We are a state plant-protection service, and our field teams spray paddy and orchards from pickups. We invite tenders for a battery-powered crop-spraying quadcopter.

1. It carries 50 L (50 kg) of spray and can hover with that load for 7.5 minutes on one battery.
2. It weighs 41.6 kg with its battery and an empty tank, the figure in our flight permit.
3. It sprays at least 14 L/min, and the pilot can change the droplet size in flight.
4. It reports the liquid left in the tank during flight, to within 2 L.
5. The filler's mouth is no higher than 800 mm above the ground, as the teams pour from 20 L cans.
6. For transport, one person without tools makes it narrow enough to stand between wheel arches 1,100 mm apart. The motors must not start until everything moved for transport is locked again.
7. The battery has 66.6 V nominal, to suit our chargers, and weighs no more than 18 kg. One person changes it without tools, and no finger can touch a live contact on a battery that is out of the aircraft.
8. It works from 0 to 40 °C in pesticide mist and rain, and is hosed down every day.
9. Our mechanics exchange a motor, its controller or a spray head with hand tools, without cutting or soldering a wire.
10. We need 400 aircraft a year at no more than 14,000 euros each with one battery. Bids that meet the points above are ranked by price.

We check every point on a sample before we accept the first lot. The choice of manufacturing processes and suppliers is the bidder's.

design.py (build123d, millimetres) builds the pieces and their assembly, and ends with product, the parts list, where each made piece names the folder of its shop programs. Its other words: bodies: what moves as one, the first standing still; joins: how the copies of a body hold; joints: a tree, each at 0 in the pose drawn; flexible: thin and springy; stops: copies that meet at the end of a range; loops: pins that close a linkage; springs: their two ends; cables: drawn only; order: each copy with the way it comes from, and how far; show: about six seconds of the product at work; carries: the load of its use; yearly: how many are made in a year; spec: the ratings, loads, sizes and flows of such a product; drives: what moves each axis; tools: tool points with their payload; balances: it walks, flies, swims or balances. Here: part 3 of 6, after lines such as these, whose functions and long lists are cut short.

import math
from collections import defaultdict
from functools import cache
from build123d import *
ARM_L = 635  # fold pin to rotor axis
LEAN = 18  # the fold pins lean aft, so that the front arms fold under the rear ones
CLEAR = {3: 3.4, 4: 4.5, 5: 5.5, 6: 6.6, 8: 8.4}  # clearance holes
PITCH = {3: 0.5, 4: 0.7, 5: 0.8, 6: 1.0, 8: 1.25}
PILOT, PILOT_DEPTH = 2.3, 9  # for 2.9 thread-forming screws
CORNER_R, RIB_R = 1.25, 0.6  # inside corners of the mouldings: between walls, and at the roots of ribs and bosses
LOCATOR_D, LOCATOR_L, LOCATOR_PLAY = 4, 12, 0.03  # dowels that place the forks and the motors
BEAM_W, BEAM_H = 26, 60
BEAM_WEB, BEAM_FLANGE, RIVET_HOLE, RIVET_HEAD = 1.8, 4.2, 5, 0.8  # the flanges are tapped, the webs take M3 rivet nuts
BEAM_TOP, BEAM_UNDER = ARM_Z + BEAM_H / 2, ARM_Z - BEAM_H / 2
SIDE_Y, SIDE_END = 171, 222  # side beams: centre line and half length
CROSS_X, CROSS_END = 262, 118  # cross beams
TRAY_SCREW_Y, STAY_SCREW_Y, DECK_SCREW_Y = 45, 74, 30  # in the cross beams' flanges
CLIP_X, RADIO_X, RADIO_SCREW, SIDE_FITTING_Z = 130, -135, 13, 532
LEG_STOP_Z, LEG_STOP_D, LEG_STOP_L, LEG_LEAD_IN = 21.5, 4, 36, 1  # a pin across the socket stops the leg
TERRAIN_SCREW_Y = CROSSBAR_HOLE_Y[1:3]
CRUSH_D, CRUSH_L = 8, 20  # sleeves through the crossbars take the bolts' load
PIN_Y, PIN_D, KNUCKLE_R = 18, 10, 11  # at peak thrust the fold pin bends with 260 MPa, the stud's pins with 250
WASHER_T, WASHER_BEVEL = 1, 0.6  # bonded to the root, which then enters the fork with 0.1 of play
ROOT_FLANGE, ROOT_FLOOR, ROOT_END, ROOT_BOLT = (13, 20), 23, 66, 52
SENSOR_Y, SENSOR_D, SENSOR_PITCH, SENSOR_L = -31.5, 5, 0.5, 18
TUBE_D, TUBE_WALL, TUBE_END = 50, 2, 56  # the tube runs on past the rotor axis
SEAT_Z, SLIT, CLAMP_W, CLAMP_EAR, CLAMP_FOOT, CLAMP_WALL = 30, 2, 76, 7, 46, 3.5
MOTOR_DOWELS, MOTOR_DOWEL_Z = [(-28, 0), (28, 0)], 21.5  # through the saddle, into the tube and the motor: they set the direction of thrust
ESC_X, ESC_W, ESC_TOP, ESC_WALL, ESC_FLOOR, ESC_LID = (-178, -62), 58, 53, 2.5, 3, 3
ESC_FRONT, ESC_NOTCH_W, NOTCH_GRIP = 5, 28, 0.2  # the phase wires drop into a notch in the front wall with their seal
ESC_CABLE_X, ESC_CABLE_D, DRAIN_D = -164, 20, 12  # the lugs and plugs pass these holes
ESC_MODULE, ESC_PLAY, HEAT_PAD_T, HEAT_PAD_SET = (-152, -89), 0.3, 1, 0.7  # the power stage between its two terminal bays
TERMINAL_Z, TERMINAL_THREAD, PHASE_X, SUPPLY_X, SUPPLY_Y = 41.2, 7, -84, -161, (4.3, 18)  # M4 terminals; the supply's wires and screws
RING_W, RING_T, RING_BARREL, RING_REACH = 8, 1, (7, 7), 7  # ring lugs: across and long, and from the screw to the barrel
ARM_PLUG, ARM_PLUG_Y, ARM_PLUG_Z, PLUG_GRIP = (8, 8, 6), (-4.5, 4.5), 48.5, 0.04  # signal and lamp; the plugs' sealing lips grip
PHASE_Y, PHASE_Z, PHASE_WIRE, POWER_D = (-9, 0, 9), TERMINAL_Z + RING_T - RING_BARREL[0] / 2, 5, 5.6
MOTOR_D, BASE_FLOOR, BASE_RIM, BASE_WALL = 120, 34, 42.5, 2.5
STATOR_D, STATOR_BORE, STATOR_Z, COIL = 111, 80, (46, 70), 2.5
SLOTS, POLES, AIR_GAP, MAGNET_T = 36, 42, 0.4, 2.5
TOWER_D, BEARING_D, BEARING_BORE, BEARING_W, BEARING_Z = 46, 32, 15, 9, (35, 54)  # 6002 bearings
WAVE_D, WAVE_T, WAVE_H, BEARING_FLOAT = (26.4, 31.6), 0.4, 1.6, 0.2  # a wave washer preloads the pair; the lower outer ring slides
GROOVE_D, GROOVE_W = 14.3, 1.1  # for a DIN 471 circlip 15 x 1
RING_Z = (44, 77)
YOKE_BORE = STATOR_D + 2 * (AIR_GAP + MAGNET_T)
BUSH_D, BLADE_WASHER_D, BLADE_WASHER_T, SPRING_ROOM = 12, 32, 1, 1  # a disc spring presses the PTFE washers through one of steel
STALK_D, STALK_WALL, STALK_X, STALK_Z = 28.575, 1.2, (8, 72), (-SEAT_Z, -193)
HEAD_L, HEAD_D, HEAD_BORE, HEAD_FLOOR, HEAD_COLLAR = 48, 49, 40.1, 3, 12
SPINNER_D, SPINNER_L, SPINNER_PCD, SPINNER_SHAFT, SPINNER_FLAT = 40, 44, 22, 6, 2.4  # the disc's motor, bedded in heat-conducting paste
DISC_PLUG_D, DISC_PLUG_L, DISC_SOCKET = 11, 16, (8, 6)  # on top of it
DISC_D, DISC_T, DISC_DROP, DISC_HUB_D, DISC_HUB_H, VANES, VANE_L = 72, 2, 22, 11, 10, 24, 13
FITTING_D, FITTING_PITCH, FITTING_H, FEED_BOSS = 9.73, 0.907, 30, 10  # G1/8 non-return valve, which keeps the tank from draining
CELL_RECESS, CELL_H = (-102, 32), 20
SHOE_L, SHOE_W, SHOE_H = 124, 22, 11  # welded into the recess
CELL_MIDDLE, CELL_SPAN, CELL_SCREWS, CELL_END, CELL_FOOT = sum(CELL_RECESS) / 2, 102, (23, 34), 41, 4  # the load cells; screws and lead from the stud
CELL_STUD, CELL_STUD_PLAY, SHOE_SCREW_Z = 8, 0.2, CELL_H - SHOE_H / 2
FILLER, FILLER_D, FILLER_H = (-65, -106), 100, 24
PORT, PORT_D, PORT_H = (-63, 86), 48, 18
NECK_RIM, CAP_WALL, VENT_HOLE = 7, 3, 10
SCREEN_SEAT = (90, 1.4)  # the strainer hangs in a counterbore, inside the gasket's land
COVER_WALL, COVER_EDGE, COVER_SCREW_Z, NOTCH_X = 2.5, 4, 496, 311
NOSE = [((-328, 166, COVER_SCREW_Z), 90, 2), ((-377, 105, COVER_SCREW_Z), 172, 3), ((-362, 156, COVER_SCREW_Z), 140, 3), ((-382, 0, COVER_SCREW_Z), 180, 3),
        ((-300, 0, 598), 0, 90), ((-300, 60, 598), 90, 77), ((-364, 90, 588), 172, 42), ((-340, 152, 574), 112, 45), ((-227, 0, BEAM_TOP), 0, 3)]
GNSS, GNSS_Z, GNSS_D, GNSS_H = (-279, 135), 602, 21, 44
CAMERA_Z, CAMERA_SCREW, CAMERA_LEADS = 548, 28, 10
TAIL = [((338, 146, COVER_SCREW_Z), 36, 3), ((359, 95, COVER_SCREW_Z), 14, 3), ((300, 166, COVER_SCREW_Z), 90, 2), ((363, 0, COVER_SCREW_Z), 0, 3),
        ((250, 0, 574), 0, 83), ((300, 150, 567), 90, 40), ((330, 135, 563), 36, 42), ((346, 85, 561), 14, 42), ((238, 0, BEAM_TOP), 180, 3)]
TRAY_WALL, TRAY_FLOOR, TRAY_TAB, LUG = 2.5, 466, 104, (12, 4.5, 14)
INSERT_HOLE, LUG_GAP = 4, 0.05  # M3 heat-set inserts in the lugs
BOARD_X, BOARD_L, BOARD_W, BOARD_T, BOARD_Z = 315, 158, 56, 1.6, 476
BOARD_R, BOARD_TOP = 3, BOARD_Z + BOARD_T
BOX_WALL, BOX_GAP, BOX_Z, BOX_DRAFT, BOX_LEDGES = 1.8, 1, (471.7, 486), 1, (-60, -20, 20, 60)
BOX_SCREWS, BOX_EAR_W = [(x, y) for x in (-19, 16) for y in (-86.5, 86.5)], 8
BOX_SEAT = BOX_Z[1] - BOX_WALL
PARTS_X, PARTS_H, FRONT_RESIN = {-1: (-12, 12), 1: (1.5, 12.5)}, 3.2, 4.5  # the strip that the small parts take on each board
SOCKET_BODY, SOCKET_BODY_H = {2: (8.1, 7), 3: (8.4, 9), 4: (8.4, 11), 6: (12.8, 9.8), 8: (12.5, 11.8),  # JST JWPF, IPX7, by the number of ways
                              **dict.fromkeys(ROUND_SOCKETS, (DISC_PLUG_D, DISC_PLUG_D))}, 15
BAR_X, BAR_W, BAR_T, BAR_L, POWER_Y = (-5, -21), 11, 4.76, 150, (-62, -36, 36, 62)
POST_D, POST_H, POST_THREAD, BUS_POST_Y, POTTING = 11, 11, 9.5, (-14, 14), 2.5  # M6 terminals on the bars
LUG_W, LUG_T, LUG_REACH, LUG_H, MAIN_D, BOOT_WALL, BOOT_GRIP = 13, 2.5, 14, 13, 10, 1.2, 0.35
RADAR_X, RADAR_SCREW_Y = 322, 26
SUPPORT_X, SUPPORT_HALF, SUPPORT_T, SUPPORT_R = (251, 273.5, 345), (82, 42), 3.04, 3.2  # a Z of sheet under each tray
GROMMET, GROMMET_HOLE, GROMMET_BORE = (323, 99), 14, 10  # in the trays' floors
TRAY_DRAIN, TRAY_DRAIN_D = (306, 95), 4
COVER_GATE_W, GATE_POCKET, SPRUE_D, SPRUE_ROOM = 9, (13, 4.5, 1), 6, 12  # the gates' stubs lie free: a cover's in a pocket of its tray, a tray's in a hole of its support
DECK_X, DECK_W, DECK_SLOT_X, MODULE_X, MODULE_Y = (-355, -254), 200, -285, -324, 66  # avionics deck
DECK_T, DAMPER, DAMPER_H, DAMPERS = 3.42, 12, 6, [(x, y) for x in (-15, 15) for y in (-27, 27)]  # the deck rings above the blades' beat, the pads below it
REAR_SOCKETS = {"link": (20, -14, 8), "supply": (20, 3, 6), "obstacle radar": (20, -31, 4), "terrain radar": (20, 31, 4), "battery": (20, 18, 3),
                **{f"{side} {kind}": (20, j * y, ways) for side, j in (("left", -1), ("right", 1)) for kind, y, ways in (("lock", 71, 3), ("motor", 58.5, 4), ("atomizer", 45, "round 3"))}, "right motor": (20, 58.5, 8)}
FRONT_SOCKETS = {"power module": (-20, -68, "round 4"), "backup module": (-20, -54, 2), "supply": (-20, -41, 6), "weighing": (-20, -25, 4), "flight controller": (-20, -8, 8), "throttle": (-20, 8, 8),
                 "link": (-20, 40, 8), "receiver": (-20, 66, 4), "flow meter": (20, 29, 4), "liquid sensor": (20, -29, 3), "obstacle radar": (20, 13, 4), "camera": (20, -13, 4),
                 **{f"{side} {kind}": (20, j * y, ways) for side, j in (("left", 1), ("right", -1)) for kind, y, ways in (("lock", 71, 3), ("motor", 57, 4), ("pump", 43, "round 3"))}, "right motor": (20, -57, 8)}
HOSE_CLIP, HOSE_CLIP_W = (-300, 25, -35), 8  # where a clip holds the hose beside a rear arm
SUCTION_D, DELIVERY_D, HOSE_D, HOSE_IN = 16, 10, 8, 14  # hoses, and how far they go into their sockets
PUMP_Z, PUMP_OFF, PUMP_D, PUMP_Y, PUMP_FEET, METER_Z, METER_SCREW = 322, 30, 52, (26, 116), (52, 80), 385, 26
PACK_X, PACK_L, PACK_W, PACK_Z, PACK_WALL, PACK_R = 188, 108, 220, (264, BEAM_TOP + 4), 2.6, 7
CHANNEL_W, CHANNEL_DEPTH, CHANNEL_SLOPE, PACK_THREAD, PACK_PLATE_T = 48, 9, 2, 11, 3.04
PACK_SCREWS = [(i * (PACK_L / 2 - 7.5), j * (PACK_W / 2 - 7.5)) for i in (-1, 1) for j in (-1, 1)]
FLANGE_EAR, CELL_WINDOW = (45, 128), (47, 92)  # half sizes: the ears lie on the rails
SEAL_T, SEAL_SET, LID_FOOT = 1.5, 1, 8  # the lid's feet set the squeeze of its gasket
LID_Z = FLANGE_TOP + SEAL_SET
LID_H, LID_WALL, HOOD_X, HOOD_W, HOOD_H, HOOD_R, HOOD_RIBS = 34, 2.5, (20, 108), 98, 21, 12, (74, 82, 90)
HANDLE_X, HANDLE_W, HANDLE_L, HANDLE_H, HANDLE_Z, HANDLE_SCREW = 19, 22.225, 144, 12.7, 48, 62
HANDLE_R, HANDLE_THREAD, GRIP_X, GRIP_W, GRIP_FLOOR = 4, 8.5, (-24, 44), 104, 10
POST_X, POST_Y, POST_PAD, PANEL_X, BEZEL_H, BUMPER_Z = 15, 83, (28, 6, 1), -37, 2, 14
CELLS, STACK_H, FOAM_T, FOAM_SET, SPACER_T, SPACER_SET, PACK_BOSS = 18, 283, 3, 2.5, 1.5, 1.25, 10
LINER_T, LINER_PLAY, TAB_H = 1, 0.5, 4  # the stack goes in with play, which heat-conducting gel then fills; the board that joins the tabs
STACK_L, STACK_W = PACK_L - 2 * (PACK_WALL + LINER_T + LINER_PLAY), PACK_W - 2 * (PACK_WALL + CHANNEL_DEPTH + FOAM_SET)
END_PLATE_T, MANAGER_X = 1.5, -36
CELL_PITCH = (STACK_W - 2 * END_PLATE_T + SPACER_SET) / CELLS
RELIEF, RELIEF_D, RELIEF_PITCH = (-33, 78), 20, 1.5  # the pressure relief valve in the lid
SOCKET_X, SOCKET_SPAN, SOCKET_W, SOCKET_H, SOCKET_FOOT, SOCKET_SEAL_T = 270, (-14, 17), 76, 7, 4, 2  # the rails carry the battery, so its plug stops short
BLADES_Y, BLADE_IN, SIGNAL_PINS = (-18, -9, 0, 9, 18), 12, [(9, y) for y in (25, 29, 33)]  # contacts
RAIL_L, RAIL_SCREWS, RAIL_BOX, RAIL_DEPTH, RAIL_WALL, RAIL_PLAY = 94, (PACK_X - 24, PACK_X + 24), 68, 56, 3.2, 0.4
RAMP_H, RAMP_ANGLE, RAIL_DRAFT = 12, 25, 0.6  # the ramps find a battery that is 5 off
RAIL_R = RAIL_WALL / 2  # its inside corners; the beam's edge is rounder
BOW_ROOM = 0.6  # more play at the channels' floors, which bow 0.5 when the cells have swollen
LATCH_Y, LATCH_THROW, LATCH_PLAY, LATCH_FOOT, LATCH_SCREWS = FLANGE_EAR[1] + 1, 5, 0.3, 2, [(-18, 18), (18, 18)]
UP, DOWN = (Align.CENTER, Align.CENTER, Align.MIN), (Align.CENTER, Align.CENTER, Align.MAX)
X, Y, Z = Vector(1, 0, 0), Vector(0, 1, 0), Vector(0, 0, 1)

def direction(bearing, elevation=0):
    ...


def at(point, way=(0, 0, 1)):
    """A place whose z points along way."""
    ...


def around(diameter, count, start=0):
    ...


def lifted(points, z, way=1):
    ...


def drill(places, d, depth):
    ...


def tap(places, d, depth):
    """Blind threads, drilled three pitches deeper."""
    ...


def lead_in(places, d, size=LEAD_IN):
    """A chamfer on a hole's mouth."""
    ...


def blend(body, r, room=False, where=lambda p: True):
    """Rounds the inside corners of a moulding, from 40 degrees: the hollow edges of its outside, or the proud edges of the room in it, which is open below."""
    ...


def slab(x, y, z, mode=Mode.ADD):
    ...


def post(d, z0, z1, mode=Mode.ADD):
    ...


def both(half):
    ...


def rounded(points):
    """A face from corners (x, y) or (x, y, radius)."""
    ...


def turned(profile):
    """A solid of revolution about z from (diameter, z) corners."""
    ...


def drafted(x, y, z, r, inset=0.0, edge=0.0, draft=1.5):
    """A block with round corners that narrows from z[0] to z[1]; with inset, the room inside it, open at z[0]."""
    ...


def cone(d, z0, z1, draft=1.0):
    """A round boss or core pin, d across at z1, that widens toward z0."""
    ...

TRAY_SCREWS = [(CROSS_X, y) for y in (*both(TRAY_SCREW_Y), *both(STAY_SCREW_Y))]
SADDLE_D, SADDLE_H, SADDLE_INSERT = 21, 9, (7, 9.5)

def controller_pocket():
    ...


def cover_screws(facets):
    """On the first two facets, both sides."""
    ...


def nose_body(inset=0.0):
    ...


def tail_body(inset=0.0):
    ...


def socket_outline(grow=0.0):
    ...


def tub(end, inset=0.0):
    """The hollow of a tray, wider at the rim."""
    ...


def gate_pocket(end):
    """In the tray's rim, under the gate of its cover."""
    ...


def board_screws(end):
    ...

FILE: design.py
@cache
def tray_moulding(end):
    facets, shell = (NOSE, nose_body()) if end < 0 else (TAIL, tail_body())
    with BuildPart() as tray:
        with BuildSketch(Plane.XY.offset(BEAM_UNDER)):
            add(Pos(0, 0, -BEAM_UNDER) * shell.faces().sort_by(Axis.Z)[0])
            add(rounded([(end * 200, -200), (end * NOTCH_X, -200), (end * NOTCH_X, -150), (end * 296, -118), (end * 280, -TRAY_TAB), (end * (CROSS_X - 9), -TRAY_TAB),
                         (end * (CROSS_X - 9), TRAY_TAB), (end * 280, TRAY_TAB), (end * 296, 118), (end * NOTCH_X, 150), (end * NOTCH_X, 200), (end * 200, 200)]), mode=Mode.SUBTRACT)
        extrude(amount=TRAY_WALL, dir=(0, 0, -1))
        add(tub(end))
        blend(tray, CORNER_R)
        add([tub(end, TRAY_WALL), gate_pocket(end)], mode=Mode.SUBTRACT)
        for (x, y, z), bearing, elevation in facets[:2]:  # lugs for the cover's screws
            for s in (-1, 1):
                out = direction(s * bearing)
                foot = Vector(x, s * y, BEAM_UNDER) + out * ((z - BEAM_UNDER) * math.tan(math.radians(elevation)) - COVER_WALL - LUG_GAP - LUG[1] / 2 - 0.5)
                with BuildSketch(Plane(foot, x_dir=out, z_dir=(0, 0, 1))):
                    Rectangle(LUG[1] + 1, LUG[0])
                extrude(amount=LUG[2], taper=elevation)
        with Locations(*board_screws(end)):
            add(cone(6, TRAY_FLOOR + 1, BOX_SEAT, 0.6))
        blend(tray, RIB_R, where=lambda p: p.Z < BOX_SEAT)
        with Locations(*board_screws(end)):
            add(cone(PILOT - 0.1, BOX_SEAT, BOX_SEAT - PILOT_DEPTH, 0.6), mode=Mode.SUBTRACT)
        drill(lifted([(end * x, y) for x, y in TRAY_SCREWS], BEAM_UNDER), CLEAR[4], TRAY_WALL)
        drill(lifted([(end * RADAR_X, y) for y in both(RADAR_SCREW_Y)], TRAY_FLOOR + TRAY_WALL), CLEAR[4], TRAY_WALL)
        drill(lifted([(end * GROMMET[0], y) for y in both(GROMMET[1])], TRAY_FLOOR + TRAY_WALL), GROMMET_HOLE, TRAY_WALL)
        drill(lifted([(end * TRAY_DRAIN[0], y) for y in both(TRAY_DRAIN[1])], TRAY_FLOOR + TRAY_WALL), TRAY_DRAIN_D, TRAY_WALL)
    return tray.part


def tray(end):
    with BuildPart() as drilled:
        add(tray_moulding(end))
        drill(cover_screws(NOSE if end < 0 else TAIL), INSERT_HOLE, 9)
    return drilled.part


def make_nose_tray():
    return tray(-1)


def make_tail_tray():
    return tray(1)


SUPPORT_Z = (BEAM_UNDER - TRAY_WALL, TRAY_FLOOR)  # its two top faces


def support_outline():
    """Seen from above."""
    (a, b, c), (wide, narrow) = SUPPORT_X, SUPPORT_HALF
    half = [(a, wide, 5), (b + 14, wide, 8), (c, narrow, 8)]
    with BuildSketch() as outline:
        add(rounded(half + [(x, -y, r) for x, y, r in reversed(half)]))
        with Locations(*TRAY_SCREWS, *[(RADAR_X, y) for y in both(RADAR_SCREW_Y)]):
            Circle(CLEAR[4] / 2, mode=Mode.SUBTRACT)
        with Locations((RADAR_X, 0)):
            Circle(SPRUE_ROOM / 2, mode=Mode.SUBTRACT)
    return outline.sketch


def make_tray_support():
    """Carries a tray, its cover and its radar from the cross beam."""
    (a, b, c), (high, low), t, r = SUPPORT_X, SUPPORT_Z, SUPPORT_T, SUPPORT_R
    with BuildPart() as support:
        with BuildSketch(Plane.XZ):
            add(rounded([(a, high), (b + t, high, r + t), (b + t, low, r), (c, low), (c, low - t), (b, low - t, r + t), (b, high - t, r), (a, high - t)]))
        extrude(amount=SUPPORT_HALF[0], both=True)
        extrude(support_outline(), high, dir=(0, 0, 1), mode=Mode.INTERSECT)
    return support.part


def make_avionics_deck():
    (front, back), w = DECK_X, DECK_W / 2
    with BuildPart() as deck:
        with BuildSketch():
            add(rounded([(back, -w + 8, 4), (back, w - 8, 4), (back - 30, w, 6), (front, w, 12), (front, -w, 12), (back - 30, -w, 6)]))
            with Locations(*[(-CROSS_X, y) for y in both(DECK_SCREW_Y)]):
                Circle(CLEAR[4] / 2, mode=Mode.SUBTRACT)
            with Locations(*[(DECK_SLOT_X, y) for y in (-MODULE_Y, 0, MODULE_Y)]):
                SlotOverall(40, 10, rotation=90, mode=Mode.SUBTRACT)  # cables pass down to the board
        extrude(amount=DECK_T)
    return deck.part


def pad(length, width, thick, r=3):
    with BuildPart() as sheet:
        with BuildSketch():
            RectangleRounded(length, width, r)
        extrude(amount=thick)
    return sheet.part


def make_damper():
    return pad(DAMPER, DAMPER, DAMPER_H, 2)


def circuit_board():
    with BuildPart() as board:
        with BuildSketch():
            RectangleRounded(BOARD_W, BOARD_L, BOARD_R)
        extrude(amount=BOARD_T)
    return board.part


def make_front_board():
    return circuit_board()


def make_rear_board():
    return circuit_board()


def box_body(inset=0.0):
    """About the board's middle; with inset, the room in the box."""
    rim = BOX_GAP + BOX_WALL
    return drafted(both(BOARD_W / 2 + rim), both(BOARD_L / 2 + rim), BOX_Z[::-1], BOARD_R + rim, inset, BOX_WALL + 0.8, BOX_DRAFT)


def make_board_box():
    """The board lies on its ledges, and the resin flows round the board's edge."""
    floor, edge = BOX_Z[0] + BOX_WALL, BOARD_W / 2 + BOX_GAP
    with BuildPart() as box:
        add(box_body())
        with BuildSketch(Plane.XY.offset(BOX_SEAT)):
            with Locations(*[(x, y - math.copysign(BOX_EAR_W / 2, y)) for x, y in BOX_SCREWS]):
                SlotCenterToCenter(BOX_EAR_W, BOX_EAR_W, rotation=90)
        extrude(amount=BOX_WALL)
        add(box_body(BOX_WALL), mode=Mode.SUBTRACT)
        with Locations(*[(x, y, floor - 0.5) for x in both(edge - 1) for y in BOX_LEDGES]):
            Box(3.4, 1.4, BOARD_Z - floor + 0.5, align=UP)
        drill(lifted(BOX_SCREWS, BOX_Z[1]), 3.2, BOX_WALL)
    return box.part


def make_bus_bar():
    with BuildPart() as bar:
        with BuildSketch():
            RectangleRounded(BAR_W, BAR_L, 2)
        extrude(amount=BAR_T)
    return bar.part


# ======== Battery
def pack_outline(inset=0.0):
    x, y, c, d = PACK_L / 2 - inset, PACK_W / 2 - inset, CHANNEL_W / 2 + 0.65 * inset, CHANNEL_DEPTH
    corner = [(x, y - d, 2), (x - PACK_BOSS, y - d, 2), (x - PACK_BOSS, y, 1.5)] if inset else [(x, y, PACK_R)]
    quarter = corner + [(c + CHANNEL_SLOPE, y, 1.5), (c - CHANNEL_SLOPE, y - d, 1.5)]
    half = quarter + [(-a, b, r) for a, b, r in reversed(quarter)]
    return rounded(half + [(-a, -b, r) for a, b, r in half])


def pack_section():
    with BuildSketch() as section:
        add(pack_outline())
        add(pack_outline(PACK_WALL), mode=Mode.SUBTRACT)
    return section.sketch


PACK_H = PACK_Z[1] - PACK_Z[0]


def make_battery_case():
    with BuildPart() as case:
        extrude(pack_section(), PACK_H, dir=(0, 0, 1))
        tap(lifted(PACK_SCREWS, PACK_H) + lifted(PACK_SCREWS, 0, -1), 4, PACK_THREAD)
    return case.part


def make_battery_base():
    with BuildPart() as base:
        extrude(pack_outline(), PACK_PLATE_T, dir=(0, 0, 1))
        drill(lifted(PACK_SCREWS, PACK_PLATE_T), CLEAR[4], PACK_PLATE_T)
    return base.part


def under_lid(holes):
    """The lid's outline, with a window for the cells' leads and one for the socket."""
    with BuildSketch() as outline:
        RectangleRounded(PACK_L, PACK_W, PACK_R)
        with Locations((sum(HOOD_X) / 2, 0)):
            RectangleRounded(HOOD_X[1] - HOOD_X[0], HOOD_W, HOOD_R)
        RectangleRounded(2 * CELL_WINDOW[0], 2 * CELL_WINDOW[1], 4, mode=Mode.SUBTRACT)
        with Locations((SOCKET_X - PACK_X, 0)):
            add(socket_outline(1), mode=Mode.SUBTRACT)
        with Locations(*PACK_SCREWS):
            Circle(holes / 2, mode=Mode.SUBTRACT)
    return outline.sketch


def make_battery_flange():
    """Closes the case's channels and the hood. Its ears carry the battery on 2,200 mm2 and take the latch."""
    (x, y), edge = FLANGE_EAR, PACK_W / 2 - 1
    with BuildPart() as flange:
        with BuildSketch():
            add(under_lid(CLEAR[4]))
            for s in (-1, 1):
                add(rounded([(-x, s * edge), (x, s * edge), (x, s * y, 4), (-x, s * y, 4)]))
        extrude(amount=PACK_PLATE_T)
    return flange.part


def make_lid_gasket():
    """Seals the lid's rim and the plug."""
    with BuildPart() as gasket:
        extrude(under_lid(LID_FOOT + 0.6), SEAL_T, dir=(0, 0, 1))
    return gasket.part


def make_cell_pad():
    return pad(STACK_L, STACK_W, FOAM_T)


def make_cell_liner():
    """Leads the cells' heat from their edges into the case."""
    return pad(STACK_H + 1, STACK_W + 0.3, LINER_T)


def make_cell_spacer():
    return pad(STACK_H - FOAM_T - TAB_H - 1, STACK_L - 1, SPACER_T)


def make_cell_end_pad():
    return pad(STACK_H - FOAM_T, STACK_L, FOAM_T)

@cache
def lid_body(inset=0.0):
    with BuildPart() as body:
        add(drafted(both(PACK_L / 2), both(PACK_W / 2), (0, LID_H), PACK_R, inset, 4))
        add(drafted(HOOD_X, both(HOOD_W / 2), (0, HOOD_H), HOOD_R, inset, 5))
        add(drafted(GRIP_X, both(GRIP_W / 2), (LID_H + 5, GRIP_FLOOR), 14, -inset, 6, draft=10), mode=Mode.SUBTRACT)  # room for the fingers
        for s in (-1, 1):
            add(drafted((POST_X - 24, POST_X + 24), sorted((s * (HANDLE_L / 2 + 0.5), s * 93)), (LID_H - 6, HANDLE_Z + HANDLE_H), 7, inset, 4, draft=3))
            add(drafted((HANDLE_X - 13, HANDLE_X + 13), sorted((s * 53, s * 84)), (LID_H - 6, HANDLE_Z), 5, inset, LID_WALL + CORNER_R, draft=3))
        blend(body, CORNER_R, inset)
        add(drafted((PANEL_X - 11, PANEL_X + 11), both(30), (LID_H - 6, LID_H + BEZEL_H), 5, inset, inset + CORNER_R, draft=3))
        with Locations(*PACK_SCREWS):
            add(cone(9 + 2 * inset, LID_H + 1, LID_WALL if not inset else -1), mode=Mode.SUBTRACT)  # screw wells
        blend(body, RIB_R, inset)
    return body.part


def make_battery_lid():
    with BuildPart() as lid:
        add(lid_body())
        add(lid_body(LID_WALL), mode=Mode.SUBTRACT)
        with Locations(*PACK_SCREWS):
            add(cone(LID_FOOT, 0, -SEAL_SET))
        with BuildSketch(Plane.XY.offset(HOOD_H)):
            with Locations(*[(x, 0) for x in HOOD_RIBS]):
                SlotOverall(44, 1.8, rotation=90)
        extrude(amount=1, taper=5)
        drill(lifted(PACK_SCREWS, LID_WALL), CLEAR[4], LID_WALL + SEAL_SET)
        drill(lifted([(HANDLE_X, y) for y in both(HANDLE_SCREW)], HANDLE_Z), CLEAR[5], LID_WALL)
        drill(lifted([(PANEL_X, 0)], LID_H + BEZEL_H), 10, LID_WALL)
        drill(lifted([RELIEF], LID_H), RELIEF_D + 0.3, LID_WALL)
        drill(lifted([(SOCKET_X - PACK_X, y) for y in both(DECK_SCREW_Y)], HOOD_H), CLEAR[4], LID_WALL)
    return lid.part


def make_battery_handle():
    with BuildPart() as handle:
        with BuildSketch(Plane.XZ):
            with Locations((0, HANDLE_H / 2)):
                RectangleRounded(HANDLE_W, HANDLE_H, HANDLE_R)
        extrude(amount=HANDLE_L / 2 - 0.5, both=True)
        tap(lifted([(0, y) for y in both(HANDLE_SCREW)], 0, -1), 5, HANDLE_THREAD)
    return handle.part


STRIP = (72, 11, 2)


def make_battery_bumper():
    return pad(*STRIP, 2)


def make_post_pad():
    return pad(*POST_PAD, 2)


RAIL_T, RAIL_IN = PACK_Z[1] - BEAM_TOP, PACK_W / 2 + 0.6
RAIL_KNEE = RAIL_T - RAMP_H
RAMP = Plane((0, RAIL_IN, RAIL_KNEE), z_dir=direction(-90, RAMP_ANGLE))


def tongue_outline(inset):
    """Has the shape of the case's channel."""
    floor = PACK_W / 2 - CHANNEL_DEPTH
    half = [(CHANNEL_W / 2 + CHANNEL_SLOPE * (2 * BOW_ROOM / CHANNEL_DEPTH - 1), floor + BOW_ROOM), (CHANNEL_W / 2 + 3 * CHANNEL_SLOPE, floor + 2 * CHANNEL_DEPTH), (CHANNEL_W / 2 + 3 * CHANNEL_SLOPE, floor + 40)]
    with BuildSketch(Plane.XY.offset(RAIL_KNEE)) as outline:
        add(rounded(half + [(-x, y) for x, y in reversed(half)]))
        offset(amount=-RAIL_PLAY - inset, kind=Kind.INTERSECTION)
    return outline.sketch


def rail_body(inset=0.0):
    """A box that leans on the beam, with a tongue in the case's channel; with inset, the room in them, open below. x from the battery's middle."""
    back, way = SIDE_Y - BEAM_W / 2 - 0.2, -1 if inset else 1
    up, down = -RAIL_KNEE if inset else RAMP_H, RAIL_DEPTH + RAIL_KNEE
    with BuildPart() as body:
        with BuildSketch(Plane.XY.offset(RAIL_KNEE)) as box:
            with Locations((0, (RAIL_IN + back) / 2)):
                RectangleRounded(RAIL_BOX - 2 * inset, back - RAIL_IN - 2 * inset, 5 - inset)
        extrude(box.sketch, -RAIL_KNEE, dir=(0, 0, 1), taper=-way * RAIL_DRAFT)
        extrude(box.sketch, down, dir=(0, 0, -1), taper=way * RAIL_DRAFT)
        if not inset:
            add(drafted(both(RAIL_L / 2), (RAIL_IN - 2, SIDE_Y + BEAM_W / 2), (0, RAIL_T), 4))
        split(bisect_by=RAMP.offset(-inset), keep=Keep.BOTTOM)
        extrude(tongue_outline(inset), up, dir=(0, 0, 1), taper=RAMP_ANGLE)
        extrude(tongue_outline(inset), down, dir=(0, 0, -1), taper=way * RAIL_DRAFT)
        blend(body, RAIL_R, inset, lambda p: inset or abs(p.Z) < 0.1)
        if not inset:
            with BuildPart() as foot:  # the tongue's roots are round up to the parting
                add(body.part.split(Plane.XY.offset(RAIL_KNEE), Keep.BOTTOM))
                blend(foot, RAIL_R)
    return body.part


def make_battery_rail():
    with BuildPart() as rail:
        add(rail_body())
        add(rail_body(RAIL_WALL), mode=Mode.SUBTRACT)
        drill(lifted([(x - PACK_X, SIDE_Y) for x in RAIL_SCREWS] + [(x, LATCH_Y + y) for x, y in LATCH_SCREWS], RAIL_T), CLEAR[4], RAIL_T)
    return rail.part


# ======== Bought parts
HEADS = {"ISO4762": {3: (5.5, 3, 2.5), 4: (7, 4, 3), 5: (8.5, 5, 4), 6: (10, 6, 5), 8: (13, 8, 6)}, "ISO7380": {3: (5.7, 1.65, 2), 4: (7.6, 2.2, 2.5), 6: (10.5, 3.3, 4), 8: (14, 4.4, 5)}}  # across, high, key
NUTS = {"ISO10511 M4": (4, 7, 3.2, 5), "ISO7040 M5": (5, 8, 4.7, 6.2), "ISO4035 M8": (8, 13, 4, 4), "panel M20": (RELIEF_D, 24, 4, 4)}  # thread, across flats, hexagon, overall


def make_screw(standard, d, length):
    across, high, key = HEADS[standard][d]
    rim = [(across, 0.9 * high), (0.9 * across, high)] if standard == "ISO4762" else [(across, 0.15 * high), (0.88 * across, 0.5 * high), (0.65 * across, high)]
    with BuildPart() as screw:
        add(turned([(0, -length), (d - PITCH[d], -length), (d, PITCH[d] / 2 - length), (d, 0), (across, 0), *rim, (0, high)]))
        with BuildSketch(Plane.XY.offset(high)):
            RegularPolygon(key / 2, 6, major_radius=False)
        extrude(amount=-0.55 * high, mode=Mode.SUBTRACT)
    return screw.part


def make_countersunk_screw():
    """ISO 10642 M3 x 8; z = 0 is the top of its head."""
    with BuildPart() as screw:
        add(turned([(0, -8), (2.4, -8), (3, -7.7), (3, -1.86), (6.72, 0), (0, 0)]))
        with BuildSketch():
            RegularPolygon(1, 6, major_radius=False)
        extrude(amount=-1.1, mode=Mode.SUBTRACT)
    return screw.part


def make_flanged_insert():
    d, length = SADDLE_INSERT
    with BuildPart() as insert:
        add(cone(d, 0, -length, 0.55))
        post(d + 3, 0, 1)
        post(5, -length, 1, Mode.SUBTRACT)
    return insert.part


def make_rivet_nut():
    """Drawn without the collar that setting raises behind the web"""
    return turned([(3.7, RIVET_HEAD), (8, RIVET_HEAD), (8, 0), (RIVET_HOLE, 0), (RIVET_HOLE, -7.8), (4.2, -8.2), (3, -8.2), (3, -4.5), (3.7, -4.5)])


def make_insert():
    return turned([(3, 0), (INSERT_HOLE, 0), (INSERT_HOLE, -4), (3, -4)])


def make_tapping_screw():
    with BuildPart() as screw:
        add(turned([(0, -9.5), (0.6, -9.5), (2.9, -7.2), (2.9, 0), (5.5, 0), (5.5, 1.4), (3.6, 2.4), (0, 2.4)]))
        slab(both(1.5), both(0.35), (1.2, 3), Mode.SUBTRACT)
        slab(both(0.35), both(1.5), (1.2, 3), Mode.SUBTRACT)
    return screw.part


def make_nut(name):
    d, flats, hexagon, high = NUTS[name]
    with BuildPart() as nut:
        with BuildSketch():
            RegularPolygon(flats / 2, 6, major_radius=False)
        extrude(amount=hexagon)
        post(0.92 * flats, 0, high)
        post(d, 0, high, Mode.SUBTRACT)
    return nut.part


def make_ring(bore, outside, thick):
    with BuildPart() as ring:
        Cylinder(outside / 2, thick, align=UP)
        Hole(bore / 2)
    return ring.part


def make_race(bore, outside):
    with BuildPart() as race:
        add(make_ring(bore, outside, BEARING_W))
        chamfer(race.edges().filter_by(GeomType.CIRCLE), 0.3)
    return race.part


def make_wave_washer():
    """At its working height, where it gives 50 N."""
    wave, turns = (WAVE_H - WAVE_T) / 2, [math.radians(10 * k) for k in range(36)]
    rims = [Edge.make_spline([(d / 2 * math.cos(a), d / 2 * math.sin(a), wave + wave * math.cos(3 * a)) for a in turns], periodic=True) for d in WAVE_D]
    with BuildPart() as washer:
        extrude(Face.make_surface_from_curves(*rims), amount=WAVE_T, dir=(0, 0, 1))
    return washer.part


def make_disc_spring():
    """As fitted: pressed from 1.6 to its room, where it gives 580 N."""
    return turned([(25, 0), (25, 0.7), (12.2, SPRING_ROOM), (12.2, SPRING_ROOM - 0.7)])


def make_dowel(d, length):
    return turned([(0, 0), (0.8 * d, 0), (d, 0.1 * d), (d, length - 0.1 * d), (0.8 * d, length), (0, length)])


def make_circlip():
    with BuildPart() as ring:
        with BuildSketch():
            with Locations((0, 0.44)):
                Circle(GROOVE_D / 2 + 1.76)
            with Locations((-3.35, -7.8), (3.35, -7.8)):
                RectangleRounded(3.4, 4.6, 1)
            Circle(GROOVE_D / 2, mode=Mode.SUBTRACT)
            Rectangle(3.3, 15, align=(Align.CENTER, Align.MAX), mode=Mode.SUBTRACT)
            with Locations((-3.35, -8.4), (3.35, -8.4)):
                Circle(0.85, mode=Mode.SUBTRACT)
        extrude(amount=1)
    return ring.part


def make_arm_tube():
    """Sold cut and drilled. The cross holes serve both leans of the hinge."""
    with BuildPart() as tube:
        with BuildSketch(Plane.YZ.offset(ROOT_FLOOR - ARM_L)):
            Circle(TUBE_D / 2)
            Circle(TUBE_D / 2 - TUBE_WALL, mode=Mode.SUBTRACT)
        extrude(amount=ARM_L - ROOT_FLOOR + TUBE_END)
        drill([at(Vector(ROOT_BOLT - ARM_L, 0, 0) + direction(90, 90 + a) * TUBE_D, direction(90, 90 + a)) for a in both(LEAN)], CLEAR[4], 2 * TUBE_D)
        drill(lifted([(ESC_CABLE_X, 0)], TUBE_D), ESC_CABLE_D, TUBE_D)
        drill(lifted(MOTOR_DOWELS, TUBE_D), LOCATOR_D + 0.1, TUBE_D)
        drill(lifted([(STALK_X[0], 0)], -TUBE_D, -1), DRAIN_D, TUBE_D)
    return tube.part


def make_stator():
    r, (low, high) = STATOR_D / 2, STATOR_Z
    with BuildPart() as stator:
        with BuildSketch(Plane.XY.offset(low)):
            Circle(r)
            Circle(STATOR_BORE / 2, mode=Mode.SUBTRACT)
            with PolarLocations(r - 5, SLOTS, 180 / SLOTS):
                Rectangle(14, 1.6, mode=Mode.SUBTRACT)
        extrude(amount=high - low)
        lead_in(lifted([(0, 0)], low, -1), STATOR_BORE)
        with BuildSketch(Plane.XY.offset(low - COIL)):
            with PolarLocations(r - 7, SLOTS):
                Rectangle(9, 5.6)
        extrude(amount=high - low + 2 * COIL)  # the coils stand out at both ends
    return stator.part


def make_magnet_ring():
    with BuildPart() as ring:
        post(MOTOR_D, *RING_Z)
        post(STATOR_D + 2 * AIR_GAP, *RING_Z, Mode.SUBTRACT)
        post(YOKE_BORE, RING_Z[0], STATOR_Z[0], Mode.SUBTRACT)
        post(YOKE_BORE, STATOR_Z[1], RING_Z[1], Mode.SUBTRACT)
        lead_in(lifted([(0, 0)], RING_Z[1]), YOKE_BORE)
        with BuildSketch(Plane.XY.offset(RING_Z[0])):
            with PolarLocations(YOKE_BORE / 2 - 2.2, POLES):
                Rectangle(4, 1.2)
        extrude(amount=RING_Z[1] - RING_Z[0], mode=Mode.SUBTRACT)  # gaps between the magnets
    return ring.part


STAGE_TOP = ESC_TOP - HEAT_PAD_SET
TERMINALS = lifted([(PHASE_X, y) for y in PHASE_Y] + [(SUPPLY_X, y) for y in both(SUPPLY_Y[1])], TERMINAL_Z)


def make_power_stage():
    """Fills the housing, metal back up. With the lid off, its five terminals and two sockets lie open."""
    (a, b), floor, (length, width, high) = ESC_MODULE, SEAT_Z + ESC_FLOOR, ARM_PLUG
    with BuildPart() as stage:
        with BuildSketch(Plane.XY.offset(floor)):
            add(controller_pocket())
            offset(amount=-ESC_PLAY)
        extrude(amount=STAGE_TOP - floor)
        for bay in ((ESC_X[0], a), (b, ESC_X[1])):
            slab(bay, both(ESC_W), (TERMINAL_Z, ESC_TOP), Mode.SUBTRACT)
        slab((ESC_X[0], a), both(ESC_CABLE_D / 2 + 1.5), (floor, ESC_TOP), Mode.SUBTRACT)  # the leads rise here
        slab((PHASE_X + RING_W / 2 + 1, ESC_X[1]), both(ESC_NOTCH_W / 2), (floor, ESC_TOP), Mode.SUBTRACT)  # the lugs' barrels
        drill(TERMINALS, 4, TERMINAL_THREAD)
        with Locations(*[(a, y, ARM_PLUG_Z) for y in ARM_PLUG_Y]):
            Box(length, width - PLUG_GRIP, high - PLUG_GRIP, mode=Mode.SUBTRACT)
    return stage.part


def make_arm_plug():
    with BuildPart() as plug:
        Box(*ARM_PLUG)
    return plug.part


def make_heat_pad():
    return pad(ESC_MODULE[1] - ESC_MODULE[0] - 2, ESC_W - 2 * ESC_WALL - 3, HEAT_PAD_T)


def lug_palm(screw_d, width, reach, thick):
    """The screw's hole is at the origin, the barrel toward +x."""
    with BuildPart() as palm:
        with BuildSketch():
            with Locations((reach / 2, 0)):
                SlotCenterToCenter(reach, width)
            Circle(screw_d / 2 + 0.15, mode=Mode.SUBTRACT)
        extrude(amount=thick)
    return palm.part


def make_phase_lug():
    across, long = RING_BARREL
    with BuildPart() as lug:
        add(lug_palm(4, RING_W - 0.5, RING_REACH, RING_T))
        with Locations(at((RING_REACH, 0, PHASE_Z - TERMINAL_Z), X)):
            Cylinder(across / 2, long, align=UP)
        drill([at((RING_REACH + long, 0, PHASE_Z - TERMINAL_Z), X)], PHASE_WIRE, long - 1)
    return lug.part


def make_supply_lug():
    """Its sleeved barrel points down."""
    (across, long), reach = RING_BARREL, SUPPLY_Y[1] - SUPPLY_Y[0]
    with BuildPart() as lug:
        add(lug_palm(4, across, reach, RING_T))
        with Locations((reach, 0, 0)):
            Cylinder(across / 2, long, align=DOWN)
            Cylinder(POWER_D / 2, long, align=DOWN, mode=Mode.SUBTRACT)
    return lug.part


def make_lamp():
    with BuildPart() as lamp:
        add(turned([(0, -6), (41.45, -6), (41.35, -4), (0, -4)]))
        with Locations(*[(x, y, -4) for x, y in around(20, 3)]):
            Cylinder(4, 4, align=UP)
    return lamp.part


def make_lock_sensor():
    """Its face is z = 0. The catch's steel nose stands 0.5 from it when hooked and 3 when not; it switches at 0.85 to 1.2."""
    return turned([(0, 0), (SENSOR_D - 0.6, 0), (SENSOR_D, -0.3), (SENSOR_D, 4 - SENSOR_L), (4, 4 - SENSOR_L), (4, -SENSOR_L), (0, -SENSOR_L)])


def make_hinge_washer():
    bore, d = PIN_D + 0.2, 2 * KNUCKLE_R
    return turned([(bore, 0), (d, 0), (d, WASHER_T - WASHER_BEVEL), (d - 2 * WASHER_BEVEL, WASHER_T), (bore, WASHER_T)])


def make_spring_pin():
    with BuildPart() as pin:
        add(turned([(2.4, 0), (3.4, 0), (LEG_STOP_D, -0.7), (LEG_STOP_D, 0.7 - LEG_STOP_L), (3.4, -LEG_STOP_L), (2.4, -LEG_STOP_L)]))
        slab((0, LEG_STOP_D), both(0.3), (-LEG_STOP_L, 0), Mode.SUBTRACT)
    return pin.part


SPINNER_HOLES = around(SPINNER_PCD, 4, 45)
DISC_SEAT = HEAD_FLOOR + DISC_DROP - DISC_HUB_H  # from the motor's face to the shoulder of its shaft


def make_disc_motor():
    with BuildPart() as motor:
        add(turned([(8.1, 0), (SPINNER_D, 0), (SPINNER_D, SPINNER_L, 2), (0, SPINNER_L), (0, 37), (20.4, 37), (20.4, 7), (8.1, 7)]))
        post(DISC_SOCKET[0] + PLUG_GRIP, SPINNER_L, SPINNER_L + DISC_SOCKET[1])
        drill(lifted(SPINNER_HOLES, 0, -1), 3, 6)
    return motor.part


def make_disc_plug():
    d, deep = DISC_SOCKET
    return turned([(d, 0), (DISC_PLUG_D, 0), (DISC_PLUG_D, DISC_PLUG_L - 5), (6, DISC_PLUG_L), (0, DISC_PLUG_L), (0, deep), (d, deep)])


def make_disc_motor_rotor():
    seat, end = -DISC_SEAT, -DISC_SEAT - DISC_HUB_H - DISC_T
    with BuildPart() as rotor:
        add(turned([(0, 36.9), (20, 36.9), (20, 7.1), (8, 7.1), (8, seat), (SPINNER_SHAFT, seat), (SPINNER_SHAFT, end + 0.3), (5, end + 0.3), (5, end - 7.5), (0, end - 7.5)]))
        slab((SPINNER_FLAT, 5), both(5), (end - 8, seat), Mode.SUBTRACT)
    return rotor.part


def make_non_return_valve():
    """Its ball and spring are not drawn."""
    with BuildPart() as valve:
        add(turned([(0, -6), (FITTING_D - 1, -6), (FITTING_D, -5.5), (FITTING_D, 0), (13.8, 0), (13.8, FITTING_H - 2.5), (12, FITTING_H - 2.5), (12, FITTING_H), (0, FITTING_H)]))
        with BuildSketch():
            RegularPolygon(7, 6, major_radius=False, rotation=30)
        extrude(amount=5)
        post(6, -6, FITTING_H, Mode.SUBTRACT)
        post(HOSE_D + 0.2, FITTING_H - HOSE_IN, FITTING_H, Mode.SUBTRACT)
    return valve.part


def hose_port(place, hose, length):
    """A push-in socket that grips and seals a hose; its passage begins at place."""
    with Locations(place):
        Cylinder(hose / 2 + 3, length, align=UP)
        Cylinder(hose / 2 - 1, length, align=UP, mode=Mode.SUBTRACT)
    drill([place * Pos(0, 0, length)], hose + 0.2, HOSE_IN)


def make_hose_clip():
    """Grips the arm tube, whose axis is z; its eye lies toward +x."""
    eye = math.hypot(*HOSE_CLIP[1:])
    with BuildPart() as clip:
        with BuildSketch():
            Circle(TUBE_D / 2 + 1.5)
            Rectangle(eye, 3, align=(Align.MIN, Align.CENTER))
            with Locations((eye, 0)):
                Circle(HOSE_D / 2 + 2)
                Circle(HOSE_D / 2 + 0.5, mode=Mode.SUBTRACT)
            Circle(TUBE_D / 2, mode=Mode.SUBTRACT)
            with Locations((-TUBE_D / 2, 0)):
                Rectangle(TUBE_D / 2, 0.7 * TUBE_D, mode=Mode.SUBTRACT)
        extrude(amount=HOSE_CLIP_W / 2, both=True)
    return clip.part


UNION_D, UNION_L = 36, 10  # the tee's spigots, which seal in the pumps by O-rings
PUMP_PORT, TEE_PORT, METER_IN, METER_OUT = (27, 42), 40, (17.5, 40), (17, 48)


def make_pump():
    """Its axis is z, its foot faces +x. It primes dry against the non-return valve; diaphragm and valves are not drawn."""
    length = PUMP_Y[1] - PUMP_Y[0]
    with BuildPart() as pump:
        add(turned([(0, 0), (PUMP_D + 2, 0), (PUMP_D + 2, 13), (PUMP_D, 14), (PUMP_D, 40), (PUMP_D - 6, 42), (PUMP_D - 6, length, 4), (0, length)]))
        slab((15, PUMP_OFF), both(7), (PUMP_FEET[0] - PUMP_Y[0] - 7, PUMP_FEET[1] - PUMP_Y[0] + 7))
        hose_port(at((0, 0, PUMP_PORT[0]), (-1, 0, 0)), DELIVERY_D, PUMP_PORT[1])
        add(turned([(0, 0), (UNION_D + 2, 0), (UNION_D, 1.5), (UNION_D, UNION_L), (18, UNION_L), (18, 18), (42, 18), (42, 34), (24.2, 34), (24.2, 76), (0, 76)]), mode=Mode.SUBTRACT)
        drill([at((PUMP_OFF, 0, y - PUMP_Y[0]), (1, 0, 0)) for y in PUMP_FEET], 4, 7)
    return pump.part


def make_pump_rotor():
    with BuildPart() as rotor:
        add(turned([(0, 27), (10, 27), (10, 32), (30, 32), (30, 33.9), (24, 33.9), (24, 75.9), (0, 75.9)]))
        with Locations(at((0, 0, 26), direction(0, 84))):
            Cylinder(19, 4)  # the wobble plate
    return rotor.part


def make_tee():
    half = PUMP_Y[0]
    with BuildPart() as tee:
        add(turned([(0, -half - UNION_L), (UNION_D, -half - UNION_L), (UNION_D, -half), (42, -half), (42, half), (UNION_D, half), (UNION_D, half + UNION_L), (0, half + UNION_L)]))
        hose_port(at((0, 0, 0), (-1, 0, 0)), SUCTION_D, TEE_PORT)
        post(18, -half - UNION_L, half + UNION_L, Mode.SUBTRACT)
    return tee.part


def make_flow_meter():
    """Its back is z = 0; two channels, each in at the front and out at the side."""
    with BuildPart() as meter:
        with BuildSketch():
            RectangleRounded(70, 40, 6)
        extrude(amount=8)
        for s in (-1, 1):
            with Locations((s * METER_IN[0], 0, 0)):
                Cylinder(16, 26, align=UP)
            hose_port(at((s * METER_IN[0], 0, METER_OUT[0]), (s, 0, 0)), HOSE_D, METER_OUT[1] - METER_IN[0])
            hose_port(at((s * METER_IN[0], 0, 12)), DELIVERY_D, METER_IN[1] - 12)
            drill([at((s * 30, 0, METER_OUT[0]), (s, 0, 0))], HOSE_D - 2, 12)
        drill(lifted([(x, 0) for x in both(METER_SCREW)], 0, -1), 4, 7)
    return meter.part


ELBOW_DROP, ELBOW_REACH = 17, 46


def make_outlet_elbow():
    """z = 0 seals on the tank's neck; the strainer stands in the sump. The hose's coupling shuts when it is pulled, and the cock, drawn shut, drains the tank."""
    with BuildPart() as elbow:
        add(turned([(0, -30), (26, -30), (26, -5), (PORT_D + 8, -3), (PORT_D + 8, PORT_H - 5), (PORT_D, PORT_H - 5), (PORT_D, 0), (26, 0), (24, 40), (0, 40)]))
        hose_port(at((0, 0, -ELBOW_DROP), (-1, 0, 0)), SUCTION_D, ELBOW_REACH)
        with Locations(at((0, 0, -ELBOW_DROP), (1, 0, 0))):
            add(turned([(0, 0), (20, 0), (20, 34), (14, 34), (14, 46), (10, 46), (10, 30), (0, 30)]))
        with Locations((24, 0, -ELBOW_DROP - 9)):
            Cylinder(4, 4, align=DOWN)
        slab((21, 27), (-5, 22), (-ELBOW_DROP - 16, -ELBOW_DROP - 13))  # the cock's lever
        post(20, -27, 38, Mode.SUBTRACT)
        with Locations(*[Rot(0, 0, a) * Pos(0, 0, 20) for a in (0, 60, 120)]):
            Box(30, 5, 30, mode=Mode.SUBTRACT)
    return elbow.part


def make_filler_screen():
    bore = FILLER_D - 2 * NECK_RIM - 1
    with BuildPart() as screen:
        add(turned([(SCREEN_SEAT[0] - 0.6, 0), (SCREEN_SEAT[0] - 0.6, 1), (bore - 2, 1), (68, -79), (0, -79), (0, -80), (70, -80), (bore, 0)]))
        drill(lifted(around(44, 8) + [(0, 0)], -78), 12, 3)  # mesh windows
    return screen.part


def make_vent_valve():
    """Lets air in as the pumps draw, and out as the tank warms; its lips are not drawn."""
    d = VENT_HOLE
    return turned([(d / 2, 1), (d + 5, 1), (d + 6, 0), (d, 0), (d, -CAP_WALL), (d + 2, -CAP_WALL), (d - 2, -CAP_WALL - 4), (d / 2, -CAP_WALL - 4)])


def make_grommet():
    lip = GROMMET_HOLE + 4
    return turned([(GROMMET_BORE, -1.5), (lip, -1.5, 0.7), (lip, 0), (GROMMET_HOLE, 0), (GROMMET_HOLE, TRAY_WALL), (lip, TRAY_WALL), (lip, TRAY_WALL + 1.5, 0.7), (GROMMET_BORE, TRAY_WALL + 1.5)])


def make_bush(hole, bore, collar, length, high=1):
    """Its barb is squeezed in the hole."""
    return turned([(bore, high), (collar, high), (collar, 0), (hole, 0), (hole, -1.2), (hole + 0.5, -1.2), (hole - 0.6, -length), (bore, -length)])


CELL_THREAD = at((0, CELL_STUD / 2, SHOE_SCREW_Z), (0, 1, 0))


def make_load_cell():
    """A bending beam: its foot lies toward +x, and its stud takes push and pull."""
    seat, foot = CELL_H - SHOE_H, CELL_SCREWS[0] - 6
    with BuildPart() as cell:
        slab((foot, CELL_END), both(10), (0, CELL_FOOT))
        slab((CELL_END - 2.5, CELL_END), both(10), (0, seat - 1.5))  # holds the lead
        add(drafted((-10, foot + 1), both(10), (1.5, seat - 1.5), 3))
        add(turned([(0, 2), (19, 2), (19, seat), (CELL_STUD, seat), (CELL_STUD, CELL_H - 2.5), (CELL_STUD - 3, CELL_H - 1), (0, CELL_H - 1)]))
        drill([CELL_THREAD], 4, CELL_STUD)
        drill(lifted([(x, 0) for x in CELL_SCREWS], CELL_FOOT), CLEAR[4], CELL_FOOT)
    return cell.part


def make_module(length, width, height):
    """A boxed avionics unit with a row of sockets."""
    with BuildPart() as module:
        add(drafted(both(length / 2), both(width / 2), (0, height), 4, edge=1.5))
        slab((length / 2 - 4, length / 2), both(width / 2 - 6), (3, height - 4), Mode.SUBTRACT)
    return module.part


def make_camera():
    """With a lamp on each side of the lens; its back is z = 0."""
    with BuildPart() as camera:
        add(drafted(both(43), both(17), (0, 18), 7, edge=3))
        add(cone(22, 10, 26, 8))
        drill(lifted([(0, 0)], 26), 14, 2)
        drill(lifted([(x, 0) for x in both(28)], 18), 17, 2)
        drill(lifted([(x, 0) for x in both(CAMERA_SCREW)], 0, -1), 3, 7)
    return camera.part


def make_satellite_antenna():
    return turned([(0, -9), (8, -9), (8, 0), (GNSS_D + 1, 0), (GNSS_D + 1, 8), (GNSS_D, 9), (GNSS_D - 1, GNSS_H, 4), (0, GNSS_H)])


RADIO_L, RADIO_OFF = 150, 9


def make_radio_antenna():
    """Its foot lies on z = 0 and the rod points to -y."""
    with BuildPart() as antenna:
        add(drafted(both(RADIO_SCREW + 6), (-18, 8), (0, 3), 4))
        add(drafted(both(9), (-34, 7), (0, 2 * RADIO_OFF - 1), 4, edge=2))
        with Locations(at((0, 0, RADIO_OFF), (0, -1, 0))):
            add(turned([(0, 0), (15, 0), (15, RADIO_L, 3), (0, RADIO_L)]))
        drill(lifted([(x, 0) for x in both(RADIO_SCREW)], 3), CLEAR[3], 3)
    return antenna.part


def make_obstacle_radar():
    """Hangs from z = 0 and looks along +x."""
    with BuildPart() as radar:
        add(drafted((-16, 22), both(42), (0, -46), 6, edge=3))
        with Locations(at((22, 0, -23), (1, 0, 0))):
            add(cone(36, -2, 3, 30))
        drill(lifted([(0, y) for y in both(RADAR_SCREW_Y)], 0), 4, 7)
    return radar.part


def make_terrain_radar():
    """Its lug lies on the crossbar's sleeves; the bar's axis is y."""
    face = -CRUSH_L / 2
    with BuildPart() as radar:
        slab((face - 10, face), both(TERRAIN_SCREW_Y[1] + 8), (-16, 8))
        add(drafted((-32, 26), both(40), (-14, -38), 10, edge=4))
        drill([at((face, y, 0), (1, 0, 0)) for y in TERRAIN_SCREW_Y], 4, 8)
    return radar.part


PLUG_H, PLUG_GAP = HOOD_H - LID_WALL, LID_Z - BEAM_TOP - SOCKET_H


def make_battery_socket():
    """The bare contacts stand on the aircraft's side. The signal pins are shorter, so they part first and switch the battery off."""
    tip = PLUG_GAP + BLADE_IN
    with BuildPart() as socket:
        extrude(socket_outline(), SOCKET_H, dir=(0, 0, 1))
        chamfer(socket.faces().sort_by(Axis.Z)[-1].edges(), 1)
        with Locations(*[(2, y, SOCKET_H) for y in BLADES_Y]):
            Box(18, 2.5, tip, align=UP)
        chamfer(socket.edges().group_by(Axis.Z)[-1], 0.9)
        with Locations(*lifted(SIGNAL_PINS, SOCKET_H)):
            Cylinder(0.8, tip - 5, align=UP)
        screws = lifted([(CROSS_X - SOCKET_X, y) for y in both(DECK_SCREW_Y)], SOCKET_H)
        drill(screws, CLEAR[4], SOCKET_H)
        drill(screws, 8.5, SOCKET_H - SOCKET_FOOT)
    return socket.part


def make_battery_plug():
    """Its live contacts lie deep in slots that no finger enters."""
    with BuildPart() as plug:
        extrude(socket_outline(4), PLUG_H, dir=(0, 0, 1))
        with Locations(*[(2, y, 0) for y in BLADES_Y]):
            Box(18.6, 2.8, BLADE_IN + 0.5, align=UP, mode=Mode.SUBTRACT)
        drill(lifted(SIGNAL_PINS, 0, -1), 2, BLADE_IN - 4)
        drill(lifted([(0, y) for y in both(DECK_SCREW_Y)], PLUG_H), 4, 7)
    return plug.part


BOLT_W, BOLT_Z, BOLT_KNOB = 16, (PACK_PLATE_T + LATCH_PLAY, 11.4), (12, 18)


def make_latch_housing():
    """Its face is y = 0; the spring behind the bolt is not drawn."""
    (low, high), (a, b) = BOLT_Z, BOLT_KNOB
    with BuildPart() as housing:
        add(drafted(both(24), (0, 32), (0, LATCH_FOOT), 3))
        add(drafted(both(12), (0, 33), (0, high + 2), 2, edge=1))
        slab(both(BOLT_W / 2 + 0.1), (-1, 31), (low - 0.05, high + 0.05), Mode.SUBTRACT)
        slab(both(3.1), (a, b + LATCH_THROW), (low, high + 2), Mode.SUBTRACT)
        drill(lifted(LATCH_SCREWS, LATCH_FOOT), CLEAR[4], LATCH_FOOT)
    return housing.part


def make_latch_bolt():
    """The sinking battery pushes its bevel aside; a thumb draws it back."""
    (low, high), (a, b) = BOLT_Z, BOLT_KNOB
    with BuildPart() as bolt:
        with BuildSketch(Plane.YZ):
            add(rounded([(-LATCH_THROW, low), (24, low), (24, high), (0, high), (-LATCH_THROW, low + 0.8)]))
        extrude(amount=BOLT_W / 2, both=True)
        slab(both(3), (a, b), (high, high + 2.2))
        add(drafted(both(9), (a - 2, b + 2), (high + 2.2, high + 6), 2, edge=1))
    return bolt.part


def make_cell_stack():
    with BuildPart() as stack:
        slab(both(STACK_L / 2 - 3), both(STACK_W / 2), (STACK_H - TAB_H, STACK_H))
        with Locations(*[(0, (k - (CELLS - 1) / 2) * CELL_PITCH, FOAM_T) for k in range(CELLS)]):
            Box(STACK_L, CELL_PITCH - SPACER_SET, STACK_H - FOAM_T, align=UP)
        with Locations(*[(0, y, FOAM_T) for y in both((STACK_W - END_PLATE_T) / 2)]):
            Box(STACK_L, END_PLATE_T, STACK_H - FOAM_T, align=UP)
    return stack.part


def make_battery_manager():
    with BuildPart() as manager:
        slab(both(45), both(76), (0, 4))
        slab((12, 42), both(60), (0, 14.5))  # the output switch on its heat spreader
        with Locations(*[(MANAGER_X, y, 4) for y in (-50, 0, 50)]):
            Box(12, 28, 8, align=UP)
    return manager.part


def make_relief_valve():
    """Its membrane breathes; at 0.1 bar the poppet lifts, and 20 L of gas a second leave sideways at 0.2 bar. The inside is not drawn."""
    with BuildPart() as valve:
        add(turned([(16, -8), (RELIEF_D, -8), (RELIEF_D, 0), (26, 0), (26, 6, 1.5), (0, 6), (0, 4.5), (16, 4.5)]))
        with Locations(*[Rot(0, 0, a) * Pos(0, 0, 3) for a in (0, 60, 120)]):
            Box(30, 7, 3, mode=Mode.SUBTRACT)
    return valve.part


def make_battery_button():
    with BuildPart() as panel:
        add(drafted(both(9), both(25), (0, 2), 3))
        with Locations((4, 0, 2), (-4, 0, 2)):
            Box(4.5, 42, 1, align=UP)  # the button, and the charge lamps
        post(9.8, -6, 0)
    return panel.part


def make_power_socket():
    with BuildPart() as socket:
        add(drafted(both(15), both(7.5), (0, 17), 4, draft=0.01))
        add(drafted(both(13), both(5.5), (17, 7), 3, draft=0.01), mode=Mode.SUBTRACT)
    return socket.part

def make_power_plug():
    with BuildPart() as plug:
        add(drafted(both(12.95), both(5.45), (7, 17), 3, draft=0.01))
        add(drafted(both(15), both(7.5), (17, 31), 4, edge=1.5))
    return plug.part


def make_terminal_post():
    with BuildPart() as terminal:
        Cylinder(POST_D / 2, POST_H, align=UP)
        drill(lifted([(0, 0)], POST_H), 6, POST_THREAD)
    return terminal.part


def make_lug():
    """Its barrel points up."""
    with BuildPart() as lug:
        add(lug_palm(6, LUG_W, LUG_REACH, LUG_T))
        with Locations((LUG_REACH, 0, 0)):
            Cylinder(LUG_W / 2, LUG_H, align=UP)
        drill(lifted([(LUG_REACH, 0)], LUG_H), MAIN_D, LUG_H - LUG_T)
    return lug.part


def make_terminal_boot():
    """Slides down the cable onto the resin, over lug and screw, and is filled with silicone grease."""
    skirt = POST_H - POTTING
    with BuildPart() as boot:
        for wall, mode in ((BOOT_WALL, Mode.ADD), (-BOOT_GRIP, Mode.SUBTRACT)):
            with BuildSketch(Plane.XY.offset(-skirt)):
                with Locations((LUG_REACH / 2, 0)):
                    SlotCenterToCenter(LUG_REACH, LUG_W + 2 * wall)
            extrude(amount=skirt + LUG_H + max(wall, 0), mode=mode)
        drill(lifted([(LUG_REACH, 0)], LUG_H + BOOT_WALL), MAIN_D, BOOT_WALL)
    return boot.part


def potting(end, depth):
    """Poured round the board. The small parts' room is drawn as one hollow"""
    with BuildPart() as resin:
        add(box_body(BOX_WALL))
        split(bisect_by=Plane.XY.offset(BOARD_TOP + depth), keep=Keep.BOTTOM)
        add([make_board_box(), Pos(0, 0, BOARD_Z) * circuit_board()], mode=Mode.SUBTRACT)
        slab(PARTS_X[end], both(BOARD_L / 2 - 3), (BOARD_TOP, BOARD_TOP + PARTS_H), Mode.SUBTRACT)
        for x, y, ways in (FRONT_SOCKETS if end < 0 else REAR_SOCKETS).values():
            with Locations((x, y, BOARD_Z - 1.5)):
                Box(*(size + 0.4 for size in SOCKET_BODY[ways]), BOX_Z[1] - BOX_Z[0], align=UP, mode=Mode.SUBTRACT)
    return resin.part


def make_board_potting():
    return potting(-1, FRONT_RESIN)


def make_bus_potting():
    """Covers the bars and the sockets' pins too; the two posts stand out of it."""
    with BuildPart() as resin:
        add(potting(1, BAR_T + POTTING))
        with Locations(*[(x, 0, BOARD_TOP) for x in BAR_X]):
            add(make_bus_bar(), mode=Mode.SUBTRACT)
        drill(lifted(zip(BAR_X, BUS_POST_Y), BOARD_TOP + BAR_T + POTTING), POST_D, POTTING)
        with Locations(*[(sum(BAR_X) / 2, y, BOARD_TOP + BAR_T) for y in POWER_Y]):
            add(pad(30, 15, POTTING, 4), mode=Mode.SUBTRACT)
    return resin.part


# ======== Where every copy goes, in the order of assembly
PLACES, BODIES = defaultdict(list), defaultdict(list)
ORDER, JOINS, JOINTS, STOPS, LOOPS, SPRINGS, DRIVES, CABLES = [], [], [], [], [], [], [], []
FLIP = Rot(180, 0, 0)


def fit(piece, place, body="frame"):
    PLACES[piece].append(place)
    BODIES[body].append(f"{piece}-{len(PLACES[piece])}")
    return BODIES[body][-1]


def step(steps, names, way, travel):
    steps.append({"put": names, "from": tuple(way), "travel": travel})


def put(steps, piece, place, way=Z, travel=40, body="frame"):
    step(steps, [name := fit(piece, place, body)], way, travel)
    return name


def screw(steps, piece, places, body="frame", travel=None):
    """Screws and nuts go in along their own axes. Every screw in a metal thread without a lock nut takes thread locker."""
    ways = defaultdict(list)
    for place in places:
        ways[tuple(round(v, 5) for v in Plane(place).z_dir)].append(fit(piece, place, body))
    for way, names in ways.items():
        step(steps, names, way, travel or (float(piece.rpartition("x")[2]) + 1 if "x" in piece else 10))
    return [name for names in ways.values() for name in names]


def group(steps, name, inside, way, travel):
    steps.append({"group": name, "steps": inside})
    step(steps, ["@" + name], way, travel)


def hinge(name, on, moves, point, axis, **more):
    JOINTS.append({"name": name, "type": "hinge", "on": on, "moves": moves, "at": tuple(point), "axis": tuple(axis), **more})


def block_name(i, j):
    return f"Corner block {'right' if j > 0 else 'left'}-{2 if i > 0 else 1}"
